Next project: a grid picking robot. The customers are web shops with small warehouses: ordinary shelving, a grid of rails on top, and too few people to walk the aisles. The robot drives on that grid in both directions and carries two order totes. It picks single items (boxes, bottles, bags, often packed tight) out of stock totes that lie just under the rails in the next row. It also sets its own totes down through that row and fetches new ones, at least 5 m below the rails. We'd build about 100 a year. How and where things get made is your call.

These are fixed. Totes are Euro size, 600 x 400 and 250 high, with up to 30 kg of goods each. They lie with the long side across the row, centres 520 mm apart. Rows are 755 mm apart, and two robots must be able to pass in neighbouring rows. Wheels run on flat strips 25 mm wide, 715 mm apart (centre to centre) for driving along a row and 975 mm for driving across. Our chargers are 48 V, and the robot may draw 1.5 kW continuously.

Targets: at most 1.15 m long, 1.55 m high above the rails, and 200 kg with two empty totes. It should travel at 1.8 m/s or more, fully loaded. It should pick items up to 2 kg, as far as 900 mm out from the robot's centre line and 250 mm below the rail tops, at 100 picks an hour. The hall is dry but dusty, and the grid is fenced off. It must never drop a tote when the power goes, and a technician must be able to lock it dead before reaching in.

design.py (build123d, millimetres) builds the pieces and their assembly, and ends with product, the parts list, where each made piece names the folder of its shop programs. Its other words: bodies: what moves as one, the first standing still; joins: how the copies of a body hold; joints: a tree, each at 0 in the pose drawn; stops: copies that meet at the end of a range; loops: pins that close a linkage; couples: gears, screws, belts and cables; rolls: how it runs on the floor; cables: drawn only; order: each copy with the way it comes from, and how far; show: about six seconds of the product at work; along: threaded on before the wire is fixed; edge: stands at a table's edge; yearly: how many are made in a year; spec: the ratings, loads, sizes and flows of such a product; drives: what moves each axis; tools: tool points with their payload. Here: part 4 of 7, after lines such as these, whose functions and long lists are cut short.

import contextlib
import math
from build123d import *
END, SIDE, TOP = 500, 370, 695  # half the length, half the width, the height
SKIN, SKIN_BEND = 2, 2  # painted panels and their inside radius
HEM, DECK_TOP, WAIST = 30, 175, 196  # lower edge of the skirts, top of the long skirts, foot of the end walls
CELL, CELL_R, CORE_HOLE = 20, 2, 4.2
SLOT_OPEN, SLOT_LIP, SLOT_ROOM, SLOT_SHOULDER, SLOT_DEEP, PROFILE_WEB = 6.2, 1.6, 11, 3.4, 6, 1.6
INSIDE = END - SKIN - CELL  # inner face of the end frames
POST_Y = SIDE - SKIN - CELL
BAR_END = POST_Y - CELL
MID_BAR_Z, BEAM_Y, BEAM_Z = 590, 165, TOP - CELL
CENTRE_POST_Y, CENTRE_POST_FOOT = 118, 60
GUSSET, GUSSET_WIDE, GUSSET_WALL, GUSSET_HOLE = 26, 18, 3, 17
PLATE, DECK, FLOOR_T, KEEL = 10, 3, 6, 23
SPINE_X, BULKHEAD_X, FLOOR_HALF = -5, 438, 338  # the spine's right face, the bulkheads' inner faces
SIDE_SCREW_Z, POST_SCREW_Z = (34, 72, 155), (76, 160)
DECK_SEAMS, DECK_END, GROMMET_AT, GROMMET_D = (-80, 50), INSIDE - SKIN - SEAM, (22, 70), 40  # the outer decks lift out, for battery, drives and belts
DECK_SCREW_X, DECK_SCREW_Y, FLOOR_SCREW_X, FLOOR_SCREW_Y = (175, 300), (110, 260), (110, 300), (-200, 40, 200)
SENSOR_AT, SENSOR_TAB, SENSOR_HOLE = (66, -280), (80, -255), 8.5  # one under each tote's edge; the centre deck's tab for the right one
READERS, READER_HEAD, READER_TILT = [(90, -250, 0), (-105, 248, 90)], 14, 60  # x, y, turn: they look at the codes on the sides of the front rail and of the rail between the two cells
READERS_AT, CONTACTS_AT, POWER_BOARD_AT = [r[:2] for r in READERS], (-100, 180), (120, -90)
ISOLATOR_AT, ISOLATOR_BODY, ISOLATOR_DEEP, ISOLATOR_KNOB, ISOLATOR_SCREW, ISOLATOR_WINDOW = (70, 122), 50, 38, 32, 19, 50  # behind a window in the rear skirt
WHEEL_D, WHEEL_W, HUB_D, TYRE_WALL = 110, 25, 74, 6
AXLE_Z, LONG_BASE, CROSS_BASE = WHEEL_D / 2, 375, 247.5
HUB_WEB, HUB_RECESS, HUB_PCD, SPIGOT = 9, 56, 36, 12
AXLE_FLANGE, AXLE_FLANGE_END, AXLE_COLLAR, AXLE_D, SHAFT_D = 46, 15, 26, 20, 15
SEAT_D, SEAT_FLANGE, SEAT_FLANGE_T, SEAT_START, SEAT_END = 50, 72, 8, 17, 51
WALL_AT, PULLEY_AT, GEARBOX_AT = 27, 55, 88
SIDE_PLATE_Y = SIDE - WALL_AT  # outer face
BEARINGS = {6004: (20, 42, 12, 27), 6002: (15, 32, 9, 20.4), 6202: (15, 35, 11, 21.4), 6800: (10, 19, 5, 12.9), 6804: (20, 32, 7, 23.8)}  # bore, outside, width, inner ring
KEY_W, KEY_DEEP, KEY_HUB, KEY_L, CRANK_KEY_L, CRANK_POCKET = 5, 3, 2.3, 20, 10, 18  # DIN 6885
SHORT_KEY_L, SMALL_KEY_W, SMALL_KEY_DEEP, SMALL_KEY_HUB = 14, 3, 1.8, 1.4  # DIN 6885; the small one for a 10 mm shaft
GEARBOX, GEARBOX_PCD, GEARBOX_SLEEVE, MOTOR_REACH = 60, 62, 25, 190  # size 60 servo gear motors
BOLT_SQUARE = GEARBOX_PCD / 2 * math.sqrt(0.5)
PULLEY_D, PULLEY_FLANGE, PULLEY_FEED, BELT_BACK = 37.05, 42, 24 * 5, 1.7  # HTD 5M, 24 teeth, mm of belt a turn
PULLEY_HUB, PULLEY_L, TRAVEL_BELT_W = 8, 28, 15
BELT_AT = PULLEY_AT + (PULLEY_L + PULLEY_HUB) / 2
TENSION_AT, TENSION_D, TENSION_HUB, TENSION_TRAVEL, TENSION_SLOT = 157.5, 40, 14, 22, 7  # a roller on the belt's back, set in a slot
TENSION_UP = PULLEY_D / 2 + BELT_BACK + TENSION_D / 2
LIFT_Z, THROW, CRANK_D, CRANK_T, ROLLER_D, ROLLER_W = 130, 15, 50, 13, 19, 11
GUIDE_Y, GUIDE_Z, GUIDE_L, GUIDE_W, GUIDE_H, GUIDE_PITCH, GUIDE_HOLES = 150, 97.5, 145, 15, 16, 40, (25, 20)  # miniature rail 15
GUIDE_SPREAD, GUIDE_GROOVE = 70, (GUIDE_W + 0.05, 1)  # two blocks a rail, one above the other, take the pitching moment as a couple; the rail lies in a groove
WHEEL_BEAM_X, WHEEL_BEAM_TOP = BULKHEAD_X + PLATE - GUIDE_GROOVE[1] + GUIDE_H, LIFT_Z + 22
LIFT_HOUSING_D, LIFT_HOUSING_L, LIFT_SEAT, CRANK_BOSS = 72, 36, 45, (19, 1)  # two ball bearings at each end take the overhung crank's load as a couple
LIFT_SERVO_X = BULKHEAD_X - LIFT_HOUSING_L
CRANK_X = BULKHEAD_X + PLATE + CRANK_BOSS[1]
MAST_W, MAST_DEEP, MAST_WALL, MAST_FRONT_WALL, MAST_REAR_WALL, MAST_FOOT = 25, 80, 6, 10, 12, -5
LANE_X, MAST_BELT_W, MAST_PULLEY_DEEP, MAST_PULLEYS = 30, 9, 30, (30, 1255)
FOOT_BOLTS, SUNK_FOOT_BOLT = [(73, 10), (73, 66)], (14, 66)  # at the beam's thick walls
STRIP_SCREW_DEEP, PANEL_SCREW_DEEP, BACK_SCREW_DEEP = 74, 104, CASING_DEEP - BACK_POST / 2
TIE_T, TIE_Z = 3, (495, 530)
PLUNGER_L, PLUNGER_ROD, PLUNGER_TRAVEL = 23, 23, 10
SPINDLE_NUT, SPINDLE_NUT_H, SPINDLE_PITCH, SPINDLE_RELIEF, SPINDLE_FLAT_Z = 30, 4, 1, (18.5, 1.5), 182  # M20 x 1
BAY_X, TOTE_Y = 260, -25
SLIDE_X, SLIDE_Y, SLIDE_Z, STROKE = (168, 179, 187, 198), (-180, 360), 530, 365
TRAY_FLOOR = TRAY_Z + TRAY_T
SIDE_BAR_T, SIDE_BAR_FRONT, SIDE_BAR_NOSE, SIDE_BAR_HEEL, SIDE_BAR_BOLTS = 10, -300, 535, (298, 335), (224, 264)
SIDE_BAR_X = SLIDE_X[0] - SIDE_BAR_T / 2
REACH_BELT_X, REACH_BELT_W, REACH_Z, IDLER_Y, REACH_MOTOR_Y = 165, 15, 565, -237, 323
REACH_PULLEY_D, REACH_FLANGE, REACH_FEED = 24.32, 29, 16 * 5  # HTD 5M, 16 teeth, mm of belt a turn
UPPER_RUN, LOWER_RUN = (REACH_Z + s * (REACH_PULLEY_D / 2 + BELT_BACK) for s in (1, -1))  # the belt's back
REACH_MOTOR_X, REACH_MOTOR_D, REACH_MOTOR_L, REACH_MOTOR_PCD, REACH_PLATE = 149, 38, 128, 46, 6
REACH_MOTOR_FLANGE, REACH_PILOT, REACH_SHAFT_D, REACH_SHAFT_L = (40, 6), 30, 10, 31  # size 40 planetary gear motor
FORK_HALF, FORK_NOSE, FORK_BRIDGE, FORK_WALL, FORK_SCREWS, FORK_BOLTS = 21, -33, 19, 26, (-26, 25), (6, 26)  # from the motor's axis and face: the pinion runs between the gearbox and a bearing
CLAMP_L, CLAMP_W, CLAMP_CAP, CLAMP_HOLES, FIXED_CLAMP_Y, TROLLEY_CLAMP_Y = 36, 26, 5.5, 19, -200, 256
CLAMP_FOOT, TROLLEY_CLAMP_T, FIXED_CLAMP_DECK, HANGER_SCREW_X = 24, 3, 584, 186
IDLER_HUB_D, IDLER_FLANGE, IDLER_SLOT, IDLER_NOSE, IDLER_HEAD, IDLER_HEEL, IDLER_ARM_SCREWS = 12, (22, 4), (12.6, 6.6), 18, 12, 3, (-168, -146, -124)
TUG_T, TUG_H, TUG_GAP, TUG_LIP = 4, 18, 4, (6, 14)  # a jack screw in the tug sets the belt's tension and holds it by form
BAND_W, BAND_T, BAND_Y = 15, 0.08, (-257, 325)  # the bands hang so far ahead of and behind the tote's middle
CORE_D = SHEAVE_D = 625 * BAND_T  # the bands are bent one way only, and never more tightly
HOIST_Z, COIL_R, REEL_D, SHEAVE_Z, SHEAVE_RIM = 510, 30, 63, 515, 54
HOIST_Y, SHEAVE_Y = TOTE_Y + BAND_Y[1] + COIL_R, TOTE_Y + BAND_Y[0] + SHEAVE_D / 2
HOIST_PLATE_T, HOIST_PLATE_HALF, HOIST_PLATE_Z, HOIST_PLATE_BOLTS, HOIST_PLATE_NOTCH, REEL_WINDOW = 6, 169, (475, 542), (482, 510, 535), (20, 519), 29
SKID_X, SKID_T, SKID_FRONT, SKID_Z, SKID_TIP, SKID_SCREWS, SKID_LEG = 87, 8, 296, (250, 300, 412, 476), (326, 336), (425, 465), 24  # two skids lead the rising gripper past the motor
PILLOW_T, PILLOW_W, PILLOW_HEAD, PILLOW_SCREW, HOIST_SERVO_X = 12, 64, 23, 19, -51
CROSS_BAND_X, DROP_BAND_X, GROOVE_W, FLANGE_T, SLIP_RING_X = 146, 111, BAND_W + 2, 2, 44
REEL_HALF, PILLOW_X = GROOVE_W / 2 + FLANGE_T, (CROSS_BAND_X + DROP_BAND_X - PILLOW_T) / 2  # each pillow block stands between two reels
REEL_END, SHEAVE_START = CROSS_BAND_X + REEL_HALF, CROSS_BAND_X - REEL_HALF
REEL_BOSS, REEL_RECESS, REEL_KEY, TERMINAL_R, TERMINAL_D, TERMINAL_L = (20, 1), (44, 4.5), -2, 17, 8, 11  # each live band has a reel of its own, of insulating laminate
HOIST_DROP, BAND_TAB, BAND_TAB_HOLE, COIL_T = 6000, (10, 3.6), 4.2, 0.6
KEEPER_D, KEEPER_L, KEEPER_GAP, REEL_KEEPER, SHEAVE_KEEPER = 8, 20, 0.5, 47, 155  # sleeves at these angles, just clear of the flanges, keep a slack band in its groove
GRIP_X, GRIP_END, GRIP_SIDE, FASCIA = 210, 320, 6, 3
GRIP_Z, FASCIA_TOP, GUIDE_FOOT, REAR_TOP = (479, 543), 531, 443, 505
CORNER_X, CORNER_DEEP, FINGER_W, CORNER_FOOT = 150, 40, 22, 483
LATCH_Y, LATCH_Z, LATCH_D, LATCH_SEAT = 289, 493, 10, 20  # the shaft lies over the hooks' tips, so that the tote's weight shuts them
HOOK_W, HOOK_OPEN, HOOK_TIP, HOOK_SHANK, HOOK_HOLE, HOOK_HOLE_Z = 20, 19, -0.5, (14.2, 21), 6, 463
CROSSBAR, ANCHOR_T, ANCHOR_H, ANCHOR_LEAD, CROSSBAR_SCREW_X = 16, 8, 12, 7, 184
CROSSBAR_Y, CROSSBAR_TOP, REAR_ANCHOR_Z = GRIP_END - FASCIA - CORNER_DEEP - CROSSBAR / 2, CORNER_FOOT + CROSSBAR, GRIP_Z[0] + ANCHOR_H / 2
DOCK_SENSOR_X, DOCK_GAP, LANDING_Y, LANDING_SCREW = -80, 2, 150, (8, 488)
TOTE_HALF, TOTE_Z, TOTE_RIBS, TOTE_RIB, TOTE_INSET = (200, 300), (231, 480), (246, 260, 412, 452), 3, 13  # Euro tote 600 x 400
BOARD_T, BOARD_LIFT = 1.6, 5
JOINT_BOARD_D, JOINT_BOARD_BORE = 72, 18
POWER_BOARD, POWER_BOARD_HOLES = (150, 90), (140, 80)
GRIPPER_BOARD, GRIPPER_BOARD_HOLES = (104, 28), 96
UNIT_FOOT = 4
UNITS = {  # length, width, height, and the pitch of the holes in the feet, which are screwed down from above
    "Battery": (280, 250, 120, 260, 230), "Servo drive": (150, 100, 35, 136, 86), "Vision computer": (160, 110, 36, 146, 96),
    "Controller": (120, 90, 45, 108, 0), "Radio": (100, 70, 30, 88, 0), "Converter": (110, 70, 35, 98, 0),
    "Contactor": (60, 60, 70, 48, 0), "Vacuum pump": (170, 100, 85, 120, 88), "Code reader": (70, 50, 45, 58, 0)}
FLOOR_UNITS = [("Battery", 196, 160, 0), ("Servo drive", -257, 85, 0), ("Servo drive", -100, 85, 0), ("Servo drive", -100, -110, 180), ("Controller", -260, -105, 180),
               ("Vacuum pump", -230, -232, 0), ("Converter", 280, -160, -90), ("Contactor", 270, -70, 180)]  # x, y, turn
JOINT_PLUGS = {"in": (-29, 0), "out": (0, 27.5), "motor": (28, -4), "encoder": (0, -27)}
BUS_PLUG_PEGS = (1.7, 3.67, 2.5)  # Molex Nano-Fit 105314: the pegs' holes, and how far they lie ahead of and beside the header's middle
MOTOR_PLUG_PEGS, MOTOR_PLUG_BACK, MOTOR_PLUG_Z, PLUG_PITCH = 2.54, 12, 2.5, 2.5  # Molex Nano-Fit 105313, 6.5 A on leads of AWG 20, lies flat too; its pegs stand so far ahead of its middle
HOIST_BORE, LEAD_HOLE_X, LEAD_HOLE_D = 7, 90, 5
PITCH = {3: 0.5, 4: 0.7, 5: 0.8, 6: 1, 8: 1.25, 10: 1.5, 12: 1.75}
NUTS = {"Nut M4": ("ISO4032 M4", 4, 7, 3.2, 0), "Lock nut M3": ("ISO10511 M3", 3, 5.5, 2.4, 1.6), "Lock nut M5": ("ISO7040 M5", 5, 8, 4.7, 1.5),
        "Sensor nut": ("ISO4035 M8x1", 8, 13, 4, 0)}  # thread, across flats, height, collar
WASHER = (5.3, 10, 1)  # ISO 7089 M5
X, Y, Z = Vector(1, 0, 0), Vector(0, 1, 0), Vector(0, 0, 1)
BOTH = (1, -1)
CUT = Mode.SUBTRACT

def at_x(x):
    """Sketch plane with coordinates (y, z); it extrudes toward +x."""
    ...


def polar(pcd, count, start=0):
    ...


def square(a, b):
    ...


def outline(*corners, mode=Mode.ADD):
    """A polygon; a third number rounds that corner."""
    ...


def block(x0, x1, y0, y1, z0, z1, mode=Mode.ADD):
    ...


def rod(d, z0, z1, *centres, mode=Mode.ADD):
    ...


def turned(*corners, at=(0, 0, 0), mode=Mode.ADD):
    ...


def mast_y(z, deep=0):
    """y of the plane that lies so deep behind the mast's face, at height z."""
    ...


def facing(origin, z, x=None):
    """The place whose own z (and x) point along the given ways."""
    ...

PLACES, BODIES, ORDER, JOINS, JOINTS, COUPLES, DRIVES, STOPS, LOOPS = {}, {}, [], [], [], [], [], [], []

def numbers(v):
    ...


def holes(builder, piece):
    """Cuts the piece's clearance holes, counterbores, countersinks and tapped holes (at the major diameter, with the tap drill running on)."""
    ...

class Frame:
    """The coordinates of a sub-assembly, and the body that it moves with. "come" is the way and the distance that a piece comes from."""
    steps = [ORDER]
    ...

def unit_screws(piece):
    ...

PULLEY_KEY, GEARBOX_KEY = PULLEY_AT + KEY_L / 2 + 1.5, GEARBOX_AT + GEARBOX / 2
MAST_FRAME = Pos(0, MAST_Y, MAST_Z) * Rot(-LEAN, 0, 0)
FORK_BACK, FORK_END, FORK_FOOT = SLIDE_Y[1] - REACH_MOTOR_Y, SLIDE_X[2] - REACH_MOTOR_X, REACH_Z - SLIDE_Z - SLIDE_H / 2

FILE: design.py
def make_hook():
    """About its shaft; +y points away from the tote."""
    rib, foot = TOTE_RIBS[-1] - LATCH_Z, GUIDE_FOOT - LATCH_Z
    with BuildPart() as hook:
        with BuildSketch(at_x(-HOOK_W / 2)):
            near, far = HOOK_SHANK
            outline((far, foot, 2), (far, 10, 12), (-10, 10, 9), (-10, -10, 9.9), (near, -10, 3.1), (near, rib, 3.1), (HOOK_TIP, rib), (HOOK_TIP, rib - 3), (HOOK_TIP + 10, foot))
        extrude(amount=HOOK_W)
        holes(hook, "Hook")
    return hook.part


def crossbar(piece):
    with BuildPart() as bar:
        block(GRIP_SIDE - GRIP_X, GRIP_X - GRIP_SIDE, -CROSSBAR / 2, CROSSBAR / 2, CORNER_FOOT, CROSSBAR_TOP)
        holes(bar, piece)
    return bar.part


def make_crossbar():
    return crossbar("Crossbar")


def make_front_crossbar():
    return crossbar("Front crossbar")


# ================================================================ bare boards
def make_power_board():
    with BuildPart() as board:
        with BuildSketch():
            RectangleRounded(*POWER_BOARD, 3)
        extrude(amount=BOARD_T)
        holes(board, "Power board")
    return board.part


def make_joint_board():
    with BuildPart() as board:
        turned((JOINT_BOARD_BORE, 0), (JOINT_BOARD_D, 0), (JOINT_BOARD_D, BOARD_T), (JOINT_BOARD_BORE, BOARD_T))
        d, ahead, aside = BUS_PLUG_PEGS
        rod(d, 0, BOARD_T, *(at for s in BOTH for at in ((JOINT_PLUGS["in"][0] - ahead, s * aside), (s * aside, JOINT_PLUGS["out"][1] - ahead))), mode=CUT)
        x, y = JOINT_PLUGS["motor"]
        rod(d, 0, BOARD_T, *((x + s * aside, y + MOTOR_PLUG_PEGS) for s in BOTH), mode=CUT)
        holes(board, "Joint board")
    return board.part


def make_gripper_board():
    with BuildPart() as board:
        with BuildSketch():
            RectangleRounded(*GRIPPER_BOARD, 2)
        extrude(amount=BOARD_T)
        holes(board, "Gripper board")
    return board.part


# ================================================================ what each piece is
PLATE_ALU, SHEET_ALU, PROFILE_ALU, ACETAL = "aluminium 6061-T6", "aluminium 5052-H32", "aluminium 6063-T6", "acetal (POM)"
BLUE, ORANGE, WHITE, BLACK, PRINTED = "#141d66 paint", "#f2500f paint", "#f2f2f0 paint", "#17171a paint", "#f4f3f1 plastic"


def made(material, finish, *names):
    return {name: {"folder": name.lower().replace(" ", "_"), "material": material, "finish": finish} for name in names}


def bought(what, material, finish, **grams):
    """The parts of one bought unit, with their masses; underscores in a name stand for spaces."""
    return {name.replace("_", " "): {"bought": what, "material": material, "finish": finish, "grams": mass} for name, mass in grams.items()}


def female(d, pitch, z0, z1):
    return {"male": False, "d": d, "pitch": pitch, "from": [0, 0, z0], "to": [0, 0, z1]}


def male(d, pitch, z0, z1):
    return {**female(d, pitch, z0, z1), "male": True}


SERVO = "servo gear motor 48 V {} W with brake and absolute encoder, right-angle gearbox {} to 1, size 60"
PIECES = {
    **made(PLATE_ALU, BLACK, "Front plate", "Rear plate", "Bulkhead", "Spine", "Tie bar", "Roller arm"),
    **made(SHEET_ALU, BLACK, "Centre deck", "Left deck", "Right deck", "Floor", "Rear wall"),
    **made(PLATE_ALU, BLACK, "Trolley tray", "Side bar", "Hoist plate"),
    **made("structural steel S355", "blackened steel", "Mast tie", "Hanger", "Idler arm", "Idler tug", "Trolley clamp"),
    **made("steel C45", "blackened steel", "Wheel beam", "Drive axle", "Belted axle", "Crank", "Sheave shaft"),
    **made("steel C45", "ground steel", "Lift shaft", "Hoist shaft"),
    **made("steel C45", "steel", "Latch shaft"),
    **made(PLATE_ALU, "aluminium", "Wheel hub", "Bearing housing", "Carriage", "Mast belt clamp", "Shoulder bracket", "Upper arm core", "Forearm core", "Rotor hub", "Wrist spindle",
           "Tool tube", "Pillow block", "Lift housing", "Motor plate", "Fixed clamp", "Pressure plate", "Hook", "Crossbar", "Front crossbar", "Latch strip", "Seam strip", "Splice plate"),
    **made("phenolic laminate", "#4a3220 plastic", "Reel", "Sheave"),
    **made(PLATE_ALU, "#6d7073 paint", "Carriage cheek"),
    **made("stainless steel 304", "stainless steel", "Cable liner", "Elbow liner"),
    **made("TPU", "#c9a02c rubber", "Tyre"),
    **made(PROFILE_ALU, "aluminium", "Left post", "Right post", "Top bar", "Bottom bar", "Middle bar", "Long beam", "Cross beam", "Centre post"),
    **made(PROFILE_ALU, BLACK, "Mast beam"),
    **made(PROFILE_ALU, BLUE, "Back post"),
    **made(SHEET_ALU, BLUE, "End wall", "Lower mast strip", "Upper mast strip", "Mast panel", "Right mast cover", "Edge strip"),
    **made(SHEET_ALU, ORANGE, "End skirt", "Front skirt", "Rear skirt", "Left corner cover", "Right corner cover"),
    **made(SHEET_ALU, WHITE, "Left housing", "Right housing", "Centre cover", "Front fascia", "Rear fascia"),
    **made(PLATE_ALU, WHITE, "Left gripper side", "Right gripper side"),
    **made(SHEET_ALU, "aluminium", "Shelf"),
    **made(ACETAL, "black plastic", "Long arch liner", "End arch liner", "Mast cap", "Dock skid"),
    **made(ACETAL, PRINTED, "Front left guide", "Front right guide", "Rear left guide", "Rear right guide"),
    **made("ASA", PRINTED, "Shoulder cap", "Upper arm shell", "Upper arm root", "Upper arm belly", "Forearm shell", "Forearm cover", "Forearm belly", "Camera pod", "Tool sleeve", "Liner spider"),
    **made("FR4", "green", "Power board", "Joint board", "Gripper board"),
    **{f"Bearing {size} {ring} ring": {"bought": f"BEARING {size}"} for size in BEARINGS for ring in ("inner", "outer")},
    **{name: {"bought": nut[0], "finish": "stainless steel"} for name, nut in NUTS.items()},
    "Dowel": {"bought": "ISO2338 5x16"},
    "Washer": {"bought": "ISO7089 M5", "finish": "stainless steel"},
    **bought("slot nut with spring ball for profile 20, slot 6, M4, steel", "mild steel", "zinc steel", Slot_nut_M4=2.2),
    **bought("slot nut with spring ball for profile 20, slot 6, M5, steel", "mild steel", "zinc steel", Slot_nut_M5=2),
    **bought("corner bracket for profile 20, die-cast", "aluminium", "aluminium", Gusset=12),
    **bought("aluminium spacer M3 x 5", "aluminium", "aluminium", Board_spacer=0.3),
    **bought("aluminium spacer M4 x 17", "aluminium", "aluminium", Cover_spacer=1.7),
    **bought("aluminium spacer M4 x 20", "aluminium", "aluminium", Strip_spacer=2),
    **bought("nylon spacer M4 x 20", "PA6", "white plastic", Reel_keeper=0.8),
    **bought("nylon spacer M4 x 20", "PA6", "white plastic", Sheave_keeper=0.8),
    **bought("steel spacer M5 x 43", "mild steel", "zinc steel", Servo_spacer=19),
    **bought("steel spacer ring 20 x 23.5 x 13", "mild steel", "steel", Bearing_spacer=12),
    **bought("steel spacer ring 15 x 20 x 1.5", "mild steel", "steel", Sheave_spacer=1.6),
    **bought("steel spacer ring 15 x 20 x 3", "mild steel", "steel", Sheave_shim=3),
    **bought("round nut with face holes M20 x 1, 30 x 4", "steel C45", "blackened steel", Spindle_nut=12),
    **bought("shaft circlip DIN 471 20 x 1.2, groove 19 x 1.3", "spring steel", "blackened steel", Circlip=1.3),
    **bought("parallel key 5 x 5 x 20, DIN 6885 form A", "steel C45", "steel", Key=3.7),
    **bought("parallel key 5 x 5 x 14, DIN 6885 form A", "steel C45", "steel", Reel_key=2.5),
    **bought("parallel key 3 x 3 x 14, DIN 6885 form A", "steel C45", "steel", Pinion_key=0.9),
    **bought("parallel key 5 x 5 x 10, DIN 6885 form B", "steel C45", "steel", Crank_key=2),
    **bought("timing pulley HTD 5M, 24 teeth, for a 15 mm belt, bore 15 with keyway", "aluminium", "aluminium", Travel_pulley=58),
    **bought("timing pulley HTD 5M, 24 teeth, for a 9 mm belt, bore 15 with keyway", "aluminium", "aluminium", Mast_pulley=40),
    **bought("idler pulley HTD 5M, 24 teeth, on two ball bearings and an eccentric hub", "aluminium", "aluminium", Mast_idler=30, Mast_idler_hub=14),
    **bought("belt tension roller 40 x 17, aluminium on needles, with a steel stud tapped M6", "aluminium", "aluminium", Tension_roller=55, Tension_stud=50),
    **bought("timing pulley HTD 3M, 20 teeth, for a 9 mm belt, bore 6", "aluminium", "aluminium", Pinion=10),
    **bought("timing pulley HTD 5M, 16 teeth, for a 15 mm belt, bore 10 with keyway", "steel C45", "blackened steel", Reach_pinion=56),
    **bought("idler pulley HTD 5M, 16 teeth, for a 15 mm belt, on needles, with a flanged steel stud tapped M6", "steel", "blackened steel", Reach_idler=50, Reach_idler_hub=26),
    **bought("cable sheave 108 x 34 on two ball bearings", "PA6", "black plastic", Cable_roller=250, Cable_roller_hub=55),
    **bought("timing pulley HTD 3M, 60 teeth, for a 9 mm belt, bore 20", "aluminium", "aluminium", Wrist_pulley=72),
    **bought("timing belt HTD 1620-5M-15, steel cord", "rubber", "black rubber", Long_belt=95),
    **bought("timing belt HTD 1110-5M-15, steel cord", "rubber", "black rubber", Cross_belt=65),
    **bought("timing belt HTD 2570-5M-9, steel cord", "rubber", "black rubber", Mast_belt=105),
    **bought("timing belt HTD 1200-5M-15, steel cord", "rubber", "black rubber", Reach_belt=70),
    **bought("timing belt HTD 285-3M-9", "rubber", "black rubber", Wrist_belt=6),
    **bought("toothed clamp plate for a timing belt HTD 5M-15", "aluminium", "aluminium", Clamp_cap=13),
    **bought(SERVO.format(400, 8) + ", hollow shaft 15", "aluminium", "black paint", Travel_servo=2350, Travel_servo_sleeve=145),
    **bought(SERVO.format(300, 60) + ", hollow shaft 15", "aluminium", "black paint", Lift_servo=2150, Lift_servo_sleeve=145),
    **bought(SERVO.format(750, 8) + ", 4000 rpm, hollow shaft 15", "aluminium", "black paint", Hoist_servo=2600, Hoist_servo_sleeve=145),
    **bought(SERVO.format(400, 5) + ", keyed shaft 15", "aluminium", "black paint", Mast_servo=2300, Mast_servo_shaft=320),
    **bought("brushless planetary gear motor size 40, 48 V 100 W, 16 to 1, 250 rpm, 3.4 N m, keyed shaft 10 on ball bearings, with brake and absolute encoder", "steel", "black paint",
             Reach_motor=720, Reach_motor_shaft=31),
    **bought("flat brushless servo motor 44 mm, 48 V 50 W, 0.11 N m, with absolute multiturn encoder", "steel", "black paint", Wrist_motor=130, Wrist_motor_shaft=7),
    **bought("self-locking worm gear motor 24 V 4 W, 10 rpm, 2 N m, hollow shaft 10, with end switches", "zinc alloy", "zinc alloy", Latch_actuator=170, Latch_actuator_sleeve=36),
    **bought("strain wave reducer size 14 with hollow shaft and output bearing, 80 to 1, 7.8 N m rated, 23 peak", "alloy steel", "grey steel", Reducer_housing=483, Reducer_output=142, Reducer_input=74),
    **bought("frameless torque motor 50 x 8, bore 26, 0.25 N m, 48 V 3.4 A", "steel", "copper", Stator=83, Rotor=32.5),
    **bought("magnetic ring encoder 44 mm, absolute multiturn 18 bit, 3.3 V", "steel", "black plastic", Encoder_ring=24, Encoder_reader=14),
    **bought("through-bore slip ring 15 mm, 4 ways, 5 A", "aluminium", "black paint", Slip_ring=110, Slip_ring_rotor=35),
    **bought("hoist band, carbon spring steel 15 x 0.08, insulated to 0.12, 7 m, 1.2 ohm", "spring steel", "steel", Band_coil=70),
    **bought("slit clamping terminal 8 x 11 with an M3 screw, brass", "brass", "brass", Band_terminal=4.5),
    **bought("nylon lead bush for a 5 mm hole", "PA6", "white plastic", Lead_bush=0.05),
    **bought("nylon lead bush for a 3 mm hole, 8 long", "PA6", "white plastic", Anchor_bush=0.03),
    **bought("rubber grommet for a 40 mm hole in 3 mm sheet", "rubber", "black rubber", Grommet=5),
    **bought("rubber grommet for an 18 mm hole in 1.6 mm sheet", "rubber", "black rubber", Board_grommet=1),
    **bought("nylon end bush with a rounded mouth for a 13 mm conduit", "PA6", "black plastic", Liner_bush=1),
    **bought("cable junction box 58 x 24 x 22 with strain-relief glands, 30 A terminals and two M4 inserts", "PA6", "black plastic", Junction_box=35),
    **bought("in-line fuse holder with a 2 A mini blade fuse, 32 V, and two M3 inserts", "PA6", "black plastic", Fuse_holder=10),
    **bought("insulated band clamp with terminal and steel stud M5; the band's length is set in its jaws", "PA6", "black plastic", Band_anchor=6),
    **bought("rubber buffer 16 x 8, M5 stud", "rubber", "black rubber", Dock_buffer=5),
    **bought("locating pin 16 with a cone, hardened, M8 stud", "steel C45", "ground steel", Dock_pin=72),
    **bought("inductive proximity switch 24 V, M8 x 1, factor 1: 3 mm on aluminium as on steel", "stainless steel", "stainless steel", Dock_sensor=10),
    **bought("flat capacitive proximity switch 24 V, NPN open collector, 28 x 18 x 9, set to 1.5 mm, with two M3 inserts", "PA6", "black plastic", Landing_sensor=10),
    **bought("profile rail and carriage 20, standard, 1260 long, 17.8 kN", "bearing steel", "ground steel", Mast_rail=2780, Mast_block=300),
    **bought("end stop for profile rail 20, polyurethane on a steel sleeve", "TPU", "black rubber", Rail_stop=4),
    **bought("profile rail miniature 15, 145 long, with two standard carriages, 4.61 kN each", "bearing steel", "ground steel", Lift_rail=153, Lift_block=59),
    **bought("cam follower 19 x 11 on needles, short stud M8 x 10", "bearing steel", "ground steel", Follower_stud=14, Follower_roller=16),
    **bought("telescopic ball slide 44 x 30 x 540, steel with hardened races, three members, over-extension 730, 120 kg a pair", "steel", "dark grey paint", Fixed_slide=750, Middle_slide=2000, Running_slide=750),
    **bought("lithium iron phosphate battery 48 V 30 Ah, 100 A, with management board, thermistors, 80 A main fuse, 10 A auxiliary fuse and switched charging port", "steel", "black paint", Battery=15000),
    **bought("two-axis servo drive 48 V, 2 x 20 A, 40 A peak, CAN, safe torque off, brake outputs", "aluminium", "dark grey paint", Servo_drive=520),
    **bought("fanless vision computer 24 V 40 W", "aluminium", "black paint", Vision_computer=900),
    **bought("motion and safety controller 24 V 6 W, CAN, two-channel stop input", "aluminium", "yellow paint", Controller=380),
    **bought("industrial wireless client 24 V 5 W", "aluminium", "dark grey paint", Radio=240),
    **bought("converter 48 V to 24 V, 300 W", "aluminium", "aluminium", Converter=450),
    **bought("main contactor 48 V 100 A, coil 24 V, with precharge", "PA6", "black plastic", Contactor=430),
    **bought("battery isolator 48 V 100 A, two poles, lockable", "PA6", "red plastic", Isolator=160),
    **bought("diaphragm vacuum pump 24 V 60 W, 30 l/min, 80 kPa, with filter, release valve and pressure sensor", "aluminium", "dark grey paint", Vacuum_pump=1700),
    **bought("code reading camera 24 V 4 W with light and side-looking head", "aluminium", "black paint", Code_reader=190),
    **bought("charging contact pad 60 V 40 A, two poles", "brass", "brass", Charge_contacts=140),
    **bought("ultrasonic proximity sensor 24 V, M8", "stainless steel", "stainless steel", Tote_sensor=30),
    **bought("short emergency stop with 40 mm mushroom head for a 22.3 mm hole, 2 NC", "PA6", "black plastic", Stop_button=24, Stop_button_head=14),
    **bought("key switch 22 mm, 2 NO", "zinc alloy", "chrome", Key_switch=55),
    **bought("puck antenna 2.4 and 5 GHz, M22", "ASA", "light grey plastic", Antenna=25),
    **bought("panel nut M22 x 1.5", "PA6", "grey plastic", Panel_nut=4),
    **bought("stereo depth camera 82 x 26 x 24, 3 W, fed over its coaxial lead with a 4.5 mm plug", "aluminium", "black paint", Camera=70),
    **bought("moving end bracket of a cable chain 12 x 22, aluminium", "aluminium", "black paint", Chain_bracket=42),
    **bought("fixed end bracket of a cable chain 12 x 22", "PA6", "black plastic", Chain_anchor=8),
    **bought("push-in elbow for 6 mm hose, with a fixing lug", "PA6", "grey plastic", Hose_elbow=6),
    **bought("rotary joint 44 x 34 on ball bearings: one vacuum passage for 6 mm hose, slip ring with six ways of 5 A and one coaxial way", "aluminium", "black paint", Rotary_joint=95, Rotary_joint_rotor=25),
    **bought("rotary push-in elbow M12 for 6 mm hose, with ball bearing and sealing ring", "brass", "nickel", Swivel_stud=14, Swivel_banjo=12),
    **bought("non-rotating spring plunger for suction cups, M10 with sealing ring, G1/8, stroke 10", "steel", "blackened steel", Plunger=22, Plunger_rod=20),
    **bought("bellows suction cup 50 mm, 1.5 folds, silicone, G1/8 male with sealing ring", "silicone", "#12a05c rubber", Cup=25),
    **bought("Euro tote 600 x 400 x 250", "PP", "#5f6163 plastic", Tote=2300),
}
PIECES["Tote"]["prop"] = True
PIECES["End wall"]["inside"] = "#c9c9c6 paint"
PIECES["Stop button head"]["finish"] = "red plastic"
PIECES["Plunger rod"]["finish"] = "steel"
for name in ("Circlip", "Grommet", "Board grommet", "Long belt", "Cross belt", "Mast belt", "Reach belt", "Wrist belt", "Band coil"):
    PIECES[name]["flexible"] = True
for name, threads in {"Slot nut M4": [female(4, PITCH[4], 1.3, -3.1)], "Slot nut M5": [female(5, PITCH[5], 1.3, -3.1)], "Follower stud": [male(8, PITCH[8], 0, -10)],
                      "Band anchor": [male(5, PITCH[5], 0, -8)], "Dock buffer": [male(5, PITCH[5], 0, -8)], "Dock pin": [male(8, PITCH[8], 0, -10)], "Tote sensor": [male(8, 1, 0, -14)],
                      "Dock sensor": [male(8, 1, 12, CROSSBAR_TOP + DOCK_GAP - TRAY_FLOOR)], "Spindle nut": [female(AXLE_D, SPINDLE_PITCH, 0, SPINDLE_NUT_H)],
                      "Stop button": [male(22, 1.5, 0, -13)], "Key switch": [male(22, 1.5, 0, -13)], "Antenna": [male(22, 1.5, 0, -14)], "Panel nut": [female(22, 1.5, -SKIN, -SKIN - 6)],
                      "Swivel stud": [male(12, PITCH[12], 0, -8)], "Plunger": [male(10, PITCH[10], 0, 10)], "Cup": [male(9.73, 0.907, 0, 6.5)],
                      "Plunger rod": [female(9.73, 0.907, -PLUNGER_L - PLUNGER_ROD, 8 - PLUNGER_L - PLUNGER_ROD)]}.items():
    PIECES[name]["threads"] = threads


# ================================================================ the assembly, in the order in which it goes together
ROBOT, MAST = Frame(), Frame(MAST_FRAME)
HALF_TURN = Rot(0, 0, 180)
ENDS = {"right": ROBOT, "left": ROBOT.moved(HALF_TURN)}  # each with its end at +x
SIDES = {"front": ROBOT, "rear": ROBOT.moved(HALF_TURN)}  # each with its side at -y
TYRES, PULLEYS, WHEEL_FRAMES, CARRIERS = {}, {}, {}, {}


def drive(joint, by, rated, peak, speed, brake=False):
    DRIVES.append({"joint": joint, "by": list(by), "rated": rated, "peak": peak, "speed": speed, "brake": brake})


def keyed(frame, at, piece="Key"):
    return frame.put(piece, X * 8, Pos(0, 0, at))


def wheel_unit(name, frame, wall, driven):
    """Housing, bearings, axle, pulley and wheel; the frame's z points inward along the axle, its x along the belt."""
    wheel, flange, wide = frame.moved(body=name), WALL_AT + PLATE + SEAT_FLANGE_T, BEARINGS[6004][2]
    with frame.aside("bearing housing", Z * 40):
        housing = frame.put("Bearing housing")
        frame.bearing(6004, -Z * 20, Pos(0, 0, SEAT_START), name)
        frame.bearing(6004, Z * 20, Pos(0, 0, SEAT_END - wide), name)
    spots = [(x, y, flange) for x, y in square(BOLT_SQUARE, BOLT_SQUARE) if x > 0 or not driven]
    frame.screws("Cap screw M5x16", spots, -Z, SEAT_FLANGE_T, [housing], wall)
    shaft = wheel.put("Drive axle" if driven else "Belted axle", -Z * 150)
    wheel.put("Circlip", Z * 100, Pos(0, 0, SEAT_END))
    keyed(wheel, PULLEY_KEY)
    PULLEYS[name] = wheel.put("Travel pulley", Z * 100, Pos(0, 0, BELT_AT))
    wheel.set_screw("Set screw M4x4", (SHAFT_D / 2 - KEY_DEEP + KEY_W, 0, PULLEY_AT + PULLEY_HUB / 2), -X, PULLEYS[name], 4)
    with wheel.aside("wheel", -Z * 40):
        hub = wheel.put("Wheel hub")
        TYRES[name] = wheel.put("Tyre", in_place="poured")  # injection-moulded on its hub
    JOINS.append([TYRES[name], hub, "overmould"])
    wheel.screws("Countersunk screw M4x14", [(x, y, 0) for x, y in polar(HUB_PCD, 6)], Z, HUB_WEB, [hub], shaft)
    WHEEL_FRAMES[name], CARRIERS[name] = frame, (housing, wall)


def travel_drive(driven, belted, belt, axis):
    """The belt between two wheels, and the servo that is slipped on the axle of one."""
    frame, (housing, wall) = WHEEL_FRAMES[driven], CARRIERS[driven]
    wheel, flange = frame.moved(body=driven), WALL_AT + PLATE + SEAT_FLANGE_T
    band = frame.put(belt, at=Pos(0, 0, BELT_AT), in_place="wound")  # this and the other closed belts are slipped on slack, with a pulley
    stud, idle = frame.moved(Pos(TENSION_AT, TENSION_UP, 0)), f"{driven} tensioner"
    hub, roller = stud.fit(Z * 60, stud.place("Tension stud"), stud.moved(body=idle).place("Tension roller"))
    stud.screws("Button screw M6x20", [(0, 0, WALL_AT)], Z, PLATE, [wall], hub)
    Frame(body=frame.body).joint(idle, "hinge", idle, stud.point(0, 0, BELT_AT), axis)
    keyed(wheel, GEARBOX_KEY)
    at, spots = Pos(0, 0, GEARBOX_AT), [(-BOLT_SQUARE, s * BOLT_SQUARE) for s in BOTH]
    frame.fit(Z * 100, *(frame.place("Servo spacer", Pos(x, y, flange)) for x, y in spots))
    case, sleeve = frame.fit(Z * 55, frame.place("Travel servo", at), wheel.place("Travel servo sleeve", at))
    frame.screws("Cap screw M5x120", [(x, y, GEARBOX_AT + GEARBOX) for x, y in spots], -Z, GEARBOX_AT + GEARBOX - WALL_AT - PLATE, [housing], wall)
    for name in (driven, belted):
        Frame(body=frame.body).joint(name, "hinge", name, WHEEL_FRAMES[name].point(0, 0, WHEEL_W / 2), axis)
    COUPLES.append({"follows": belted, "drive": driven, "between": [PULLEYS[belted], PULLEYS[driven]], "belt": band})
    COUPLES.append({"follows": idle, "drive": driven, "between": [roller, PULLEYS[driven]], "belt": band, "crossed": True})
    drive(driven, (case, sleeve), 9.6, 15, 2100, True)


def mast_foot(spine):
    beam, right = MAST.put("Mast beam", X * 40), SPINE_X + MAST_W
    MAST.screws("Cap screw M6x35", [(right, y, z) for y, z in FOOT_BOLTS], -X, MAST_W, [beam], spine)
    MAST.screws("Countersunk screw M6x35", [(right, *SUNK_FOOT_BOLT)], -X, MAST_W, [beam], spine)
    MAST.drill(beam, (right, MAST_PULLEY_DEEP, MAST_PULLEYS[0]), -X, 22, MAST_W)
    return beam


def mast_servo(spine):
    """It comes in through the front plate's notch, and is changed the same way."""
    left, deep, spots = SPINE_X - PLATE, MAST_PULLEY_DEEP, square(BOLT_SQUARE, BOLT_SQUARE)
    gearbox = MAST.moved(facing((left, deep, MAST_PULLEYS[0]), -X, Y))
    shaft = gearbox.moved(body="mast pulley")
    unit = gearbox.fit([Z * 63, -X * 260], gearbox.place("Mast servo"), shaft.place("Mast servo shaft"))
    gearbox.fit(Z * 5, *(gearbox.place("Washer", Pos(x, y, GEARBOX)) for x, y in spots))
    gearbox.screws("Cap screw M5x70", [(x, y, GEARBOX + WASHER[2]) for x, y in spots], -Z, GEARBOX + WASHER[2], [], spine)
    keyed(shaft, left - LANE_X - 4.5)
    wheel = shaft.moved(facing((0, 0, left - LANE_X), -Z, X))
    pulley = wheel.put("Mast pulley", [Z * 62, Y * 100])
    wheel.set_screw("Set screw M4x4", (SHAFT_D / 2 - KEY_DEEP + KEY_W, 0, 10), -X, pulley, 4)
    MAST.joint("mast pulley", "hinge", "mast pulley", (LANE_X, deep, MAST_PULLEYS[0]), X)
    return unit, pulley


def lift_bearings(frame, bulkhead):
    """A housing with two ball bearings, piloted in the bulkhead; the frame lies on the bulkhead's inner face."""
    with frame.aside("lift housing", -Z * 20):
        housing = frame.put("Lift housing")
        for z, come in ((-LIFT_HOUSING_L, -Z), (PLATE - BEARINGS[6202][2], Z)):
            JOINS.append([frame.bearing(6202, come * 15, Pos(0, 0, z), "lift shaft")[0], housing, "press"])
    frame.screws("Countersunk screw M5x20", [(x, y, PLATE) for x, y in polar(GEARBOX_PCD, 4)], -Z, PLATE, [bulkhead], housing)
    return housing


def wheel_lift():
    """The shaft with its servo, the bulkheads that carry it, its cranks and the guides of the two wheel beams."""
    shaft = ROBOT.moved(facing((0, 0, LIFT_Z), X, -Y), "lift shaft")
    case = shaft.moved(facing((0, 0, LIFT_SERVO_X), -Z, X), "chassis")
    with shaft.aside("lift shaft", Z * 480):
        shaft.put("Lift shaft")
        keyed(shaft, LIFT_SERVO_X - GEARBOX / 2)
        unit = case.fit(-Z * 130, case.place("Lift servo"), case.moved(body="lift shaft").place("Lift servo sleeve"))
    ROBOT.joint("wheel lift", "hinge", "lift shaft", (0, 0, LIFT_Z), X, range=[-90, 90])
    drive("wheel lift", unit, 45, 90, 300, True)
    bulkheads, housings, blocks = {}, {}, {}
    for end, frame in ENDS.items():
        face, s = BULKHEAD_X + PLATE, 1 if end == "right" else -1
        with frame.aside("bulkhead", X * 70):
            bulkheads[end] = frame.put("Bulkhead")
            housings[end] = lift_bearings(frame.moved(facing((BULKHEAD_X, 0, LIFT_Z), X)), bulkheads[end])
            blocks[end] = []
            for y in (-GUIDE_Y, GUIDE_Y):
                guide = frame.moved(facing((face - GUIDE_GROOVE[1], y, GUIDE_Z), Z, Y))
                runs = guide.moved(body=f"{end} wheel beam")
                rail, *pair = guide.fit(-Y * 20, guide.place("Lift rail"), *(runs.place("Lift block", Pos(0, 0, k * GUIDE_SPREAD / 2)) for k in BOTH))
                apart = {carriage: [0, 0, k * THROW] for carriage, k in zip(pair, BOTH)}
                for pitches, more in ((1.5, {}), (0.5, {"aside": apart})):
                    guide.screws("Cap screw M3x12", [(0, -5.5, k * pitches * GUIDE_PITCH) for k in BOTH], Y, 5.5, [rail], bulkheads[end], sunk=4.5, **more)
                blocks[end] += [(carriage, y, GUIDE_Z + k * GUIDE_SPREAD / 2) for carriage, k in zip(pair, BOTH)]
        crank = shaft.moved(facing((0, 0, s * CRANK_X), Z * s, X))
        keyed(crank, (KEY_W + CRANK_KEY_L) / 2 + 0.2, "Crank key")
        disc = crank.put("Crank", Z * 20)
        crank.set_screw("Set screw M5x10", (SHAFT_D / 2 - KEY_DEEP + KEY_W, 0, CRANK_T / 2), -X, disc, CRANK_D / 2 - SHAFT_D / 2 - KEY_HUB + 0.3)
        at = Pos(-THROW, 0, CRANK_T)
        crank.thread(disc, (-THROW, 0, CRANK_T), -Z, 8, 10)
        crank.fit(Z * 15, crank.place("Follower stud", at), crank.moved(body=f"{end} follower").place("Follower roller", at))
        roller = (-THROW, 0, CRANK_T + 7)
        crank.joint(f"{end} follower", "hinge", f"{end} follower", roller, Z)
        frame.joint(f"{end} wheel beam", "slide", f"{end} wheel beam", (WHEEL_BEAM_X, 0, GUIDE_Z), Z, range=[-THROW, THROW])
        LOOPS.append({"between": [f"{end} wheel beam", f"{end} follower"], "type": "slot", "at": numbers(crank.point(roller)), "axis": [1, 0, 0], "along": [0, 1, 0]})
    case.screws("Cap screw M5x70", [(x, y, GEARBOX) for x, y in square(BOLT_SQUARE, BOLT_SQUARE)], -Z, GEARBOX, [], housings["right"])
    return bulkheads, blocks


def chassis():
    spine = ROBOT.put("Spine")
    mast = mast_foot(spine)
    bulkheads, blocks = wheel_lift()
    plates = {}
    for side, frame in SIDES.items():
        names = [f"{side} {end} wheel" for end in (ENDS if side == "front" else reversed(ENDS))]
        with frame.aside("side plate", -Y * 130):
            plates[side] = frame.put(f"{side.title()} plate")
            if side == "rear":
                knob = frame.moved(facing((-ISOLATOR_AT[0], PLATE - SIDE_PLATE_Y, ISOLATOR_AT[1]), -Y))
                isolator = knob.put("Isolator", -Z * 40)
                knob.screws("Button screw M4x16", [(k * ISOLATOR_SCREW, k * ISOLATOR_SCREW, PLATE) for k in BOTH], -Z, PLATE, [plates[side]], isolator)
            for s, name in zip(BOTH, names):
                wheel_unit(name, frame.moved(facing((s * LONG_BASE, -SIDE, AXLE_Z), Y, -X * s)), plates[side], s > 0)
        for s, end in zip(BOTH, ENDS if side == "front" else reversed(ENDS)):
            frame.screws("Countersunk screw M5x25", [(s * (BULKHEAD_X + PLATE / 2), -SIDE_PLATE_Y, z) for z in SIDE_SCREW_Z], Y, PLATE, [plates[side]], bulkheads[end])
        x = (SPINE_X - PLATE / 2) * (1 if side == "front" else -1)
        frame.screws("Countersunk screw M5x20", [(x, -SIDE_PLATE_Y, z) for z in SIDE_SCREW_Z[:2 if side == "front" else 3]], Y, PLATE, [plates[side]], spine)
        travel_drive(*names, "Long belt", Y)
    for end, fixed in ENDS.items():
        frame = fixed.moved(body=f"{end} wheel beam")
        names = [f"{end} {side} cross wheel" for side in (reversed(SIDES) if end == "right" else SIDES)]
        with frame.aside("wheel beam", X * 130):
            beam = frame.put("Wheel beam")
            for s, name in zip(BOTH, names):
                wheel_unit(name, frame.moved(facing((END, s * CROSS_BASE, AXLE_Z), -X, -Y * s)), beam, s > 0)
        for carriage, y, z in blocks[end]:
            spots = [(WHEEL_BEAM_X + PLATE, y + a, z + b) for a, b in square(GUIDE_HOLES[0] / 2, GUIDE_HOLES[1] / 2)]
            frame.screws("Countersunk screw M3x14", spots, -X, PLATE, [beam], carriage)
        travel_drive(*names, "Cross belt", X)
    with ROBOT.aside("deck", [Z * 25, Y * (2 * SIDE + 10)]):
        deck = ROBOT.put("Centre deck")
        ROBOT.put("Grommet", Z * 15, Pos(*GROMMET_AT, DECK_TOP))
        for s in BOTH:
            sensor = ROBOT.moved(Pos(s * SENSOR_AT[0], SENSOR_AT[1], DECK_TOP))
            sensor.drill(deck, (0, 0, 0), -Z, SENSOR_HOLE, DECK)
            sensor.put("Tote sensor", Z * 20)
            sensor.put("Sensor nut", -Z * 20, facing((0, 0, -DECK), -Z))
    ROBOT.screws("Button screw M5x12", [(SPINE_X - PLATE / 2, s * 200, DECK_TOP) for s in BOTH], -Z, DECK, [deck], spine)
    ROBOT.screws("Button screw M5x12", [(x + s * 15, SIDE_PLATE_Y - PLATE / 2, DECK_TOP) for x, s in zip(DECK_SEAMS, BOTH)], -Z, DECK, [deck], plates["rear"])
    return spine, plates, bulkheads, mast


def outer_decks(plates, bulkheads):
    for end, hand in BAYS.items():
        deck = ROBOT.put(f"{end.title()} deck", [Z * 35, -Y * (2 * SIDE + 10)])
        for side, s in zip(SIDES, (-1, 1)):
            ROBOT.screws("Button screw M5x12", [(hand * x, s * (SIDE_PLATE_Y - PLATE / 2), DECK_TOP) for x in DECK_SCREW_X], -Z, DECK, [deck], plates[side])
        ROBOT.screws("Button screw M5x12", [(hand * (BULKHEAD_X + PLATE / 2), s * y, DECK_TOP) for y in DECK_SCREW_Y for s in BOTH], -Z, DECK, [deck], bulkheads[end])


def slotted_frame(spine, plates, mast_beam):
    """Centre posts, top beams and the two end frames, joined by screws in the profiles' cores."""
    x, sunk, core = SPINE_X + CELL / 2, SLOT_DEEP, [-CELL / 2, CELL / 2]
    posts = {}
    for s in BOTH:
        posts[s] = ROBOT.profile("Centre post", Z * 130, facing((x, s * CENTRE_POST_Y, 0), Z, Y))
        spots = [(SPINE_X + CELL - sunk, s * CENTRE_POST_Y + c, z) for c, z in zip(core[::-1], POST_SCREW_Z)]
        ROBOT.screws("Cap screw M5x20", spots, -X, CELL - sunk, [posts[s]], spine, sunk=sunk)
    with ROBOT.aside("top beams", Y * 400):
        cross = ROBOT.profile("Cross beam", None, facing((x, 0, BEAM_Z), Y, Z))
        beams = {}
        for s in BOTH:
            beams[s] = ROBOT.profile("Long beam", Y * s * 30, facing((0, s * BEAM_Y, BEAM_Z), X, Z * s))
            ROBOT.screws("Cap screw M5x25", [(x, s * (BEAM_Y + CELL / 2 - sunk), BEAM_Z + c) for c in core], -Y * s, CELL - sunk, [beams[s]], cross, sunk=sunk)
    for s in BOTH:
        ROBOT.screws("Cap screw M5x45", [(x, s * CENTRE_POST_Y + c, TOP - sunk) for c in core], -Z, 2 * CELL - sunk, [cross], posts[s], sunk=sunk)
    tie = ROBOT.put("Mast tie", -X * 20)
    ROBOT.screws("Button screw M5x12", [(SPINE_X - TIE_T, mast_y(z, STRIP_SCREW_DEEP), z) for z in TIE_Z], X, TIE_T, [tie], mast_beam)
    ROBOT.screws("Button screw M5x8", [(SPINE_X - TIE_T, c - CENTRE_POST_Y, z) for c, z in zip(core, TIE_Z)], X, TIE_T, [tie], posts[-1], slot=True)
    members = {}
    for end, frame in ENDS.items():
        x, turn, bars = INSIDE + CELL / 2, 1 if end == "right" else -1, {}
        with frame.aside("end frame", X * 40):
            bars["Top bar"] = frame.profile("Top bar", None, facing((x, 0, BEAM_Z), Y, Z))
            for s, piece in zip(BOTH, ("Right post", "Left post")):
                bars[s] = frame.profile(piece, Y * s * 30, facing((x, s * POST_Y, 0), Z, Y))
                if s > 0:
                    bars["Middle bar"] = frame.profile("Middle bar", -Y * 30, facing((x, 0, MID_BAR_Z), Y, Z))
                    bars["Bottom bar"] = frame.profile("Bottom bar", -Y * 30, facing((x, 0, DECK_TOP + CELL), Y, Z))
            for s in BOTH:
                for bar, heights in (("Top bar", [BEAM_Z + c for c in core]), ("Middle bar", [MID_BAR_Z]), ("Bottom bar", [DECK_TOP + CELL + c for c in core])):
                    frame.screws("Cap screw M5x45", [(x, s * (POST_Y + CELL - sunk), z) for z in heights], -Y * s, 2 * CELL - sunk, [bars[s]], bars[bar], sunk=sunk)
                for bar, z in (("Top bar", TOP - 2 * CELL), ("Middle bar", MID_BAR_Z - CELL / 2)):
                    corner = frame.moved(facing((x, s * BAR_END, z), -Z, -Y * s))
                    gusset = corner.put("Gusset", (X + Z) * 10)
                    corner.screws("Button screw M4x8", [(GUSSET_HOLE, 0, GUSSET_WALL)], -Z, GUSSET_WALL, [gusset], bars[bar], slot=True, clear=25)
                    corner.screws("Button screw M4x8", [(GUSSET_WALL, 0, GUSSET_HOLE)], -X, GUSSET_WALL, [gusset], bars[s], slot=True, clear=25)
        head = INSIDE + CELL - sunk
        for s in BOTH:
            frame.screws("Cap screw M5x25", [(head, s * (SIDE_PLATE_Y - PLATE / 2), z) for z in POST_SCREW_Z], -X, CELL - sunk, [bars[s]], plates["rear" if s * turn > 0 else "front"], sunk=sunk)
            frame.screws("Cap screw M5x25", [(head, s * BEAM_Y, BEAM_Z + c) for c in core], -X, CELL - sunk, [bars["Top bar"]], beams[s * turn], sunk=sunk)
        members[end] = bars
    return beams, cross, members


def mount_unit(frame, piece, at, base, thick, turn=0):
    """A cased unit, screwed down through its feet, so that it comes out from above."""
    unit = frame.moved(Pos(at) * Rot(0, 0, turn))
    copy = unit.put(piece, Z * 20)
    unit.screws(f"Cap screw M{5 if piece == 'Battery' else 4}x{UNIT_FOOT + thick}", [(x, y, UNIT_FOOT) for x, y in unit_screws(piece)], -Z, UNIT_FOOT, [copy], base, clear=UNITS[piece][2])
    return copy


def mount_board(frame, piece, spots, base, under=(), under_t=0, spacers=True):
    """A board on spacers; the frame lies on the face that the spacers stand on."""
    if spacers:
        frame.fit(Z * 10, *(frame.place("Board spacer", Pos(x, y, 0)) for x, y in spots))
    board = frame.put(piece, Z * 15, Pos(0, 0, BOARD_LIFT))
    top = BOARD_LIFT + BOARD_T
    frame.screws("Cap screw M3x16" if under else "Cap screw M3x10", [(x, y, top) for x, y in spots], -Z, top + under_t, [board, *under], base)


def electrics(spine, plates):
    under = KEEL - FLOOR_T
    with ROBOT.aside("floor", -Z * 150):
        floor = ROBOT.put("Floor")
        contacts = ROBOT.put("Charge contacts", -Z * 15, Pos(*CONTACTS_AT, under))
        ROBOT.screws("Button screw M4x10", [(CONTACTS_AT[0] + s * 30, CONTACTS_AT[1], KEEL) for s in BOTH], -Z, FLOOR_T, [floor], contacts)
        for piece, x, y, turn in FLOOR_UNITS + [("Code reader", *at) for at in READERS]:
            mount_unit(ROBOT, piece, (x, y, KEEL), floor, FLOOR_T, turn)
        mount_board(ROBOT.moved(Pos(*POWER_BOARD_AT, KEEL)), "Power board", [(i * POWER_BOARD_HOLES[0] / 2, j * POWER_BOARD_HOLES[1] / 2) for i in (-1, 0, 1) for j in BOTH], floor)
    for side, frame in SIDES.items():
        frame.screws("Button screw M5x16", [(s * x, PLATE / 2 - SIDE_PLATE_Y, under) for x in FLOOR_SCREW_X for s in BOTH], Z, FLOOR_T, [floor], plates[side])
    ROBOT.screws("Button screw M5x16", [(SPINE_X - PLATE / 2, y, under) for y in FLOOR_SCREW_Y], Z, FLOOR_T, [floor], spine)


def belt_cap(frame, clamp, way):
    """The cap that squeezes the reach belt against a clamp; the frame lies on the belt's back, and way points from there to the cap."""
    cap = frame.moved(facing(way * BELT_BACK, way, X))
    plate = cap.put("Clamp cap", -X * 30)
    spots, grip, deck = square(CLAMP_HOLES / 2, CLAMP_L / 2 - 6), CLAMP_CAP + BELT_BACK, FIXED_CLAMP_DECK - UPPER_RUN
    if way == Z:
        cap.screws("Cap screw M3x10", [(x, y, CLAMP_CAP) for x, y in spots], -Z, grip, [plate], clamp, clear=30)
    else:  # the trolley lies under the fixed clamp, so its screws go in from above
        cap.screws("Cap screw M3x20", [(x, y, -BELT_BACK - deck) for x, y in spots], Z, grip + deck, [clamp, plate], "Lock nut M3", clear=1, sideways=-X * 50)

def keeper(frame, piece, rim, way, face, along, into):
    """A sleeve beside a drum's flanges; the frame's z is the drum's axis, and the sleeve stands on the face at that z."""
    x, y = polar(rim + 2 * KEEPER_GAP + KEEPER_D, 1, way)[0]
    frame.put(piece, along * (KEEPER_L + 5), facing((x, y, face), along))
    frame.screws(f"Button screw M4x{KEEPER_L + 10}", [Vector(x, y, face) + along * KEEPER_L], -along, KEEPER_L, [], into)


def sheave(name, trolley, s, side_bar):
    """A front band's sheave, on a stub that is screwed to the side bar."""
    body, inner, wide = f"{name} {'right' if s > 0 else 'left'} sheave", SLIDE_X[0] - SIDE_BAR_T, BEARINGS[6002][2]
    fixed = trolley.moved(facing((0, SHEAVE_Y, SHEAVE_Z), X * s, Y))
    wheel = fixed.moved(body=body)
    with fixed.aside("sheave", -Z * 20):
        drum = wheel.put("Sheave")
        for z, come in ((SHEAVE_START, -Z), (REEL_END - wide, Z)):
            if come == Z:
                fixed.put("Sheave shim", Z * 20, Pos(0, 0, SHEAVE_START + wide))
            JOINS.append([wheel.bearing(6002, come * 15, Pos(0, 0, z), trolley.body)[0], drum, "press"])
        stub = fixed.put("Sheave shaft", -Z * 35)
        fixed.put("Sheave spacer", Z * 15, Pos(0, 0, REEL_END))
    fixed.screws("Countersunk screw M6x25", [(0, 0, SLIDE_X[0])], -Z, SIDE_BAR_T + 0.3, [side_bar], stub)
    keeper(fixed, "Sheave keeper", SHEAVE_RIM, s * SHEAVE_KEEPER, inner, -Z, side_bar)
    trolley.joint(body, "hinge", body, (s * CROSS_BAND_X, SHEAVE_Y, SHEAVE_Z), X)


def reel(shaft, x, away, come):
    """One band's reel with its key, its terminal and its coil; away points from the pillow block, in the shaft's frame."""
    wheel, key = shaft.moved(facing((0, 0, x), away, X)), SHAFT_D / 2 - KEY_DEEP + KEY_W
    keyed(wheel, REEL_KEY, "Reel key")
    with shaft.aside("reel", come):
        drum = wheel.put("Reel")
        JOINS.append([wheel.put("Band terminal", Z * 20, Pos(-TERMINAL_R, 0, 0)), drum, "glue"])
    wheel.drill(drum, (-TERMINAL_R, 0, REEL_HALF - REEL_RECESS[1]), -Z, TERMINAL_D, TERMINAL_L, blind=True)
    wheel.drill(drum, (-CORE_D / 2, 0, 0), X, BAND_TAB_HOLE, BAND_TAB[0], blind=True, lead=1)
    wheel.set_screw("Set screw M4x10", (key, 0, REEL_KEY), -X, drum, CORE_D / 2 - key)  # it lies well under the band
    shaft.put("Band coil", at=Pos(0, 0, x) * HALF_TURN, in_place="wound")
    return drum


def hoist(name, trolley, bars):
    """The reel shaft with its servo and slip ring, built on its plate on the bench, and screwed to the side bars' ends."""
    body, wide, fixed = f"{name} hoist", BEARINGS[6002][2], trolley.moved(facing((0, HOIST_Y, HOIST_Z), X, Z))
    shaft, back = fixed.moved(body=body), SLIDE_Y[1] + HOIST_PLATE_T
    with trolley.aside("hoist", Y * 100):
        bar = shaft.put("Hoist shaft")
        for s in BOTH:
            shaft.drill(bar, (-SHAFT_D / 2, 0, s * LEAD_HOLE_X), X, LEAD_HOLE_D, SHAFT_D / 2)
            JOINS.append([shaft.put("Lead bush", -X * 8, facing((-HOIST_BORE / 2, 0, s * LEAD_HOLE_X), -X)), bar, "glue"])
        keyed(shaft, HOIST_SERVO_X)
        at = Pos(0, 0, HOIST_SERVO_X - GEARBOX / 2)
        unit = fixed.fit(-Z * 180, fixed.place("Hoist servo", at * HALF_TURN), shaft.place("Hoist servo sleeve", at))
        at = Pos(0, 0, SLIP_RING_X)
        ring, rotor = fixed.fit(Z * 115, fixed.place("Slip ring", at), shaft.place("Slip ring rotor", at))
        shaft.set_screw("Set screw M4x6", (0, SHAFT_D / 2, SLIP_RING_X + 30), -Y, rotor, 6.5)
        feet = [(unit[0], [(HOIST_SERVO_X + a, b) for a, b in square(20, 20)]), (ring, [(SLIP_RING_X + 13, s * 14) for s in BOTH])]
        for s in (-1, 1):
            REELS[name] = reel(shaft, s * DROP_BAND_X, -Z * s, Z * s * 60)
            half = trolley.moved(facing((0, HOIST_Y, HOIST_Z), X * s, Z * s))
            with half.aside("pillow block", Z * 60):
                pillow = half.put("Pillow block")
                half.bearing(6002, Z * 15, Pos(0, 0, PILLOW_X + PILLOW_T - wide), body)
                for k, face in zip(BOTH, (PILLOW_X + PILLOW_T, PILLOW_X)):
                    keeper(half, "Reel keeper", REEL_D, k * REEL_KEEPER - 90, face, Z * k, pillow)
            feet.append((pillow, [(s * (PILLOW_X + PILLOW_T / 2), k * PILLOW_SCREW) for k in BOTH]))
            reel(shaft, s * CROSS_BAND_X, Z * s, Z * s * 30)
        plate = trolley.put("Hoist plate", Y * 20)
        for s in BOTH:
            feet.append((trolley.put("Dock skid", -Y * 70, Pos(s * SKID_X, 0, 0)), [(s * SKID_X, z - HOIST_Z) for z in SKID_SCREWS]))
        for copy, spots in feet:
            trolley.screws("Countersunk screw M5x16", [(x, back, HOIST_Z + z) for x, z in spots], -Y, HOIST_PLATE_T, [plate], copy)
    for s in BOTH:
        trolley.screws("Countersunk screw M4x16", [(s * SIDE_BAR_X, back, z) for z in HOIST_PLATE_BOLTS], -Y, HOIST_PLATE_T, [plate], bars[s])
    trolley.joint(body, "hinge", body, (0, HOIST_Y, HOIST_Z), X, range=[0, round(math.degrees(HOIST_DROP / COIL_R))], after={f"{name} reach": STROKE})
    trolley.joint(f"{name} bands", "cord", f"{name} gripper", (DROP_BAND_X, TOTE_Y + BAND_Y[1], HOIST_Z), -Z, range=[0, HOIST_DROP])
    COUPLES.append({"follows": f"{name} bands", "drive": body, "ratio": round(math.radians(COIL_R), 5), "drum": REELS[name]})
    drive(body, unit, 13.5, 13.5, 3000, True)  # the servo gives more, but the drive limits the pull to 450 N at every coil radius, so that a snagged tote can't tip the robot


def pinion_on(shaft, z):
    """A pinion with one set screw on the motor shaft's flat and one beside it."""
    pinion = shaft.put("Pinion", Z * 25, Pos(0, 0, z))
    shaft.set_screw("Set screw M3x4", (2.5, 0, z - 8.3), -X, pinion, 4.5)
    shaft.set_screw("Set screw M3x4", (0, 3, z - 8.3), -Y, pinion, 4)
    return pinion


def reach_motor(name, stage, hand, tie, slide):
    """The gear motor in its fork, which stands on the middle slide and against the tie bar."""
    motor = stage.moved(facing((hand * REACH_MOTOR_X, REACH_MOTOR_Y, REACH_Z), X * hand, Y))
    shaft, belt, flange = motor.moved(HALF_TURN, f"{name} reach pulley"), REACH_BELT_X - REACH_MOTOR_X, REACH_MOTOR_FLANGE[1]
    key = REACH_SHAFT_D / 2 - SMALL_KEY_DEEP + SMALL_KEY_W
    with stage.aside("reach motor", Z * 50):
        fork = motor.put("Motor plate")
        JOINS.append([motor.bearing(6800, -Z * 35, Pos(0, 0, FORK_WALL), shaft.body)[0], fork, "press"])
        pinion = shaft.put("Reach pinion", X * 50, Pos(0, 0, belt))
        with motor.aside("gear motor", -Z * 40):
            unit = motor.fit(None, motor.place("Reach motor"), shaft.place("Reach motor shaft"))
            keyed(shaft, belt, "Pinion key")
        motor.screws("Cap screw M4x12", [(x, y, -flange) for x, y in polar(REACH_MOTOR_PCD, 4, 45)], Z, flange, [], fork)
        shaft.set_screw("Set screw M3x4", (key, 0, belt), -X, pinion, REACH_PULLEY_D / 2 - key)
    stage.screws("Cap screw M4x35", [(hand * sum(SLIDE_X[1:3]) / 2, REACH_MOTOR_Y + y, REACH_Z + FORK_FOOT) for y in FORK_SCREWS], -Z, 2 * FORK_FOOT, [fork], slide)
    spots = [(hand * (REACH_MOTOR_X + x), SLIDE_Y[1] + REACH_PLATE, REACH_Z + k * 7) for x in FORK_BOLTS for k in BOTH]
    stage.screws("Countersunk screw M5x16", spots, -Y, REACH_PLATE, [tie], fork)
    return unit, pinion


def reach_idler(name, stage, hand, slide):
    """The idler on its arm. The jack screw draws it forward until the belt carries 250 N a run; its nut locks it, and the M6 screw clamps the hub."""
    middle, face = sum(SLIDE_X[1:3]) / 2, SLIDE_X[2] - REACH_BELT_X
    arm = stage.put("Idler arm", Z * 20, Pos(hand * middle, 0, 0))
    stage.screws("Cap screw M4x25", [(hand * middle, y, REACH_Z) for y in IDLER_ARM_SCREWS], -Z, FORK_FOOT, [arm], slide)
    wheel = stage.moved(facing((hand * REACH_BELT_X, IDLER_Y, REACH_Z), X * hand, Y))
    hub, idler = wheel.fit(-Z * 20, wheel.place("Reach idler hub"), wheel.moved(body=f"{name} reach idler").place("Reach idler"))
    tug = wheel.put("Idler tug", Z * 20, Pos(0, 0, face))
    wheel.screws("Cap screw M6x25", [(0, 0, face + TUG_T)], -Z, TUG_T + SLIDE_X[2] - SLIDE_X[1], [tug], hub)
    tip, reach = Vector(-IDLER_NOSE, 0, middle - REACH_BELT_X), TUG_GAP + TUG_LIP[0]
    wheel.set_screw("Set screw M4x16", tip, X, tug, reach)
    wheel.put("Nut M4", -X * 10, facing(tip - X * reach, -X))
    return wheel, idler
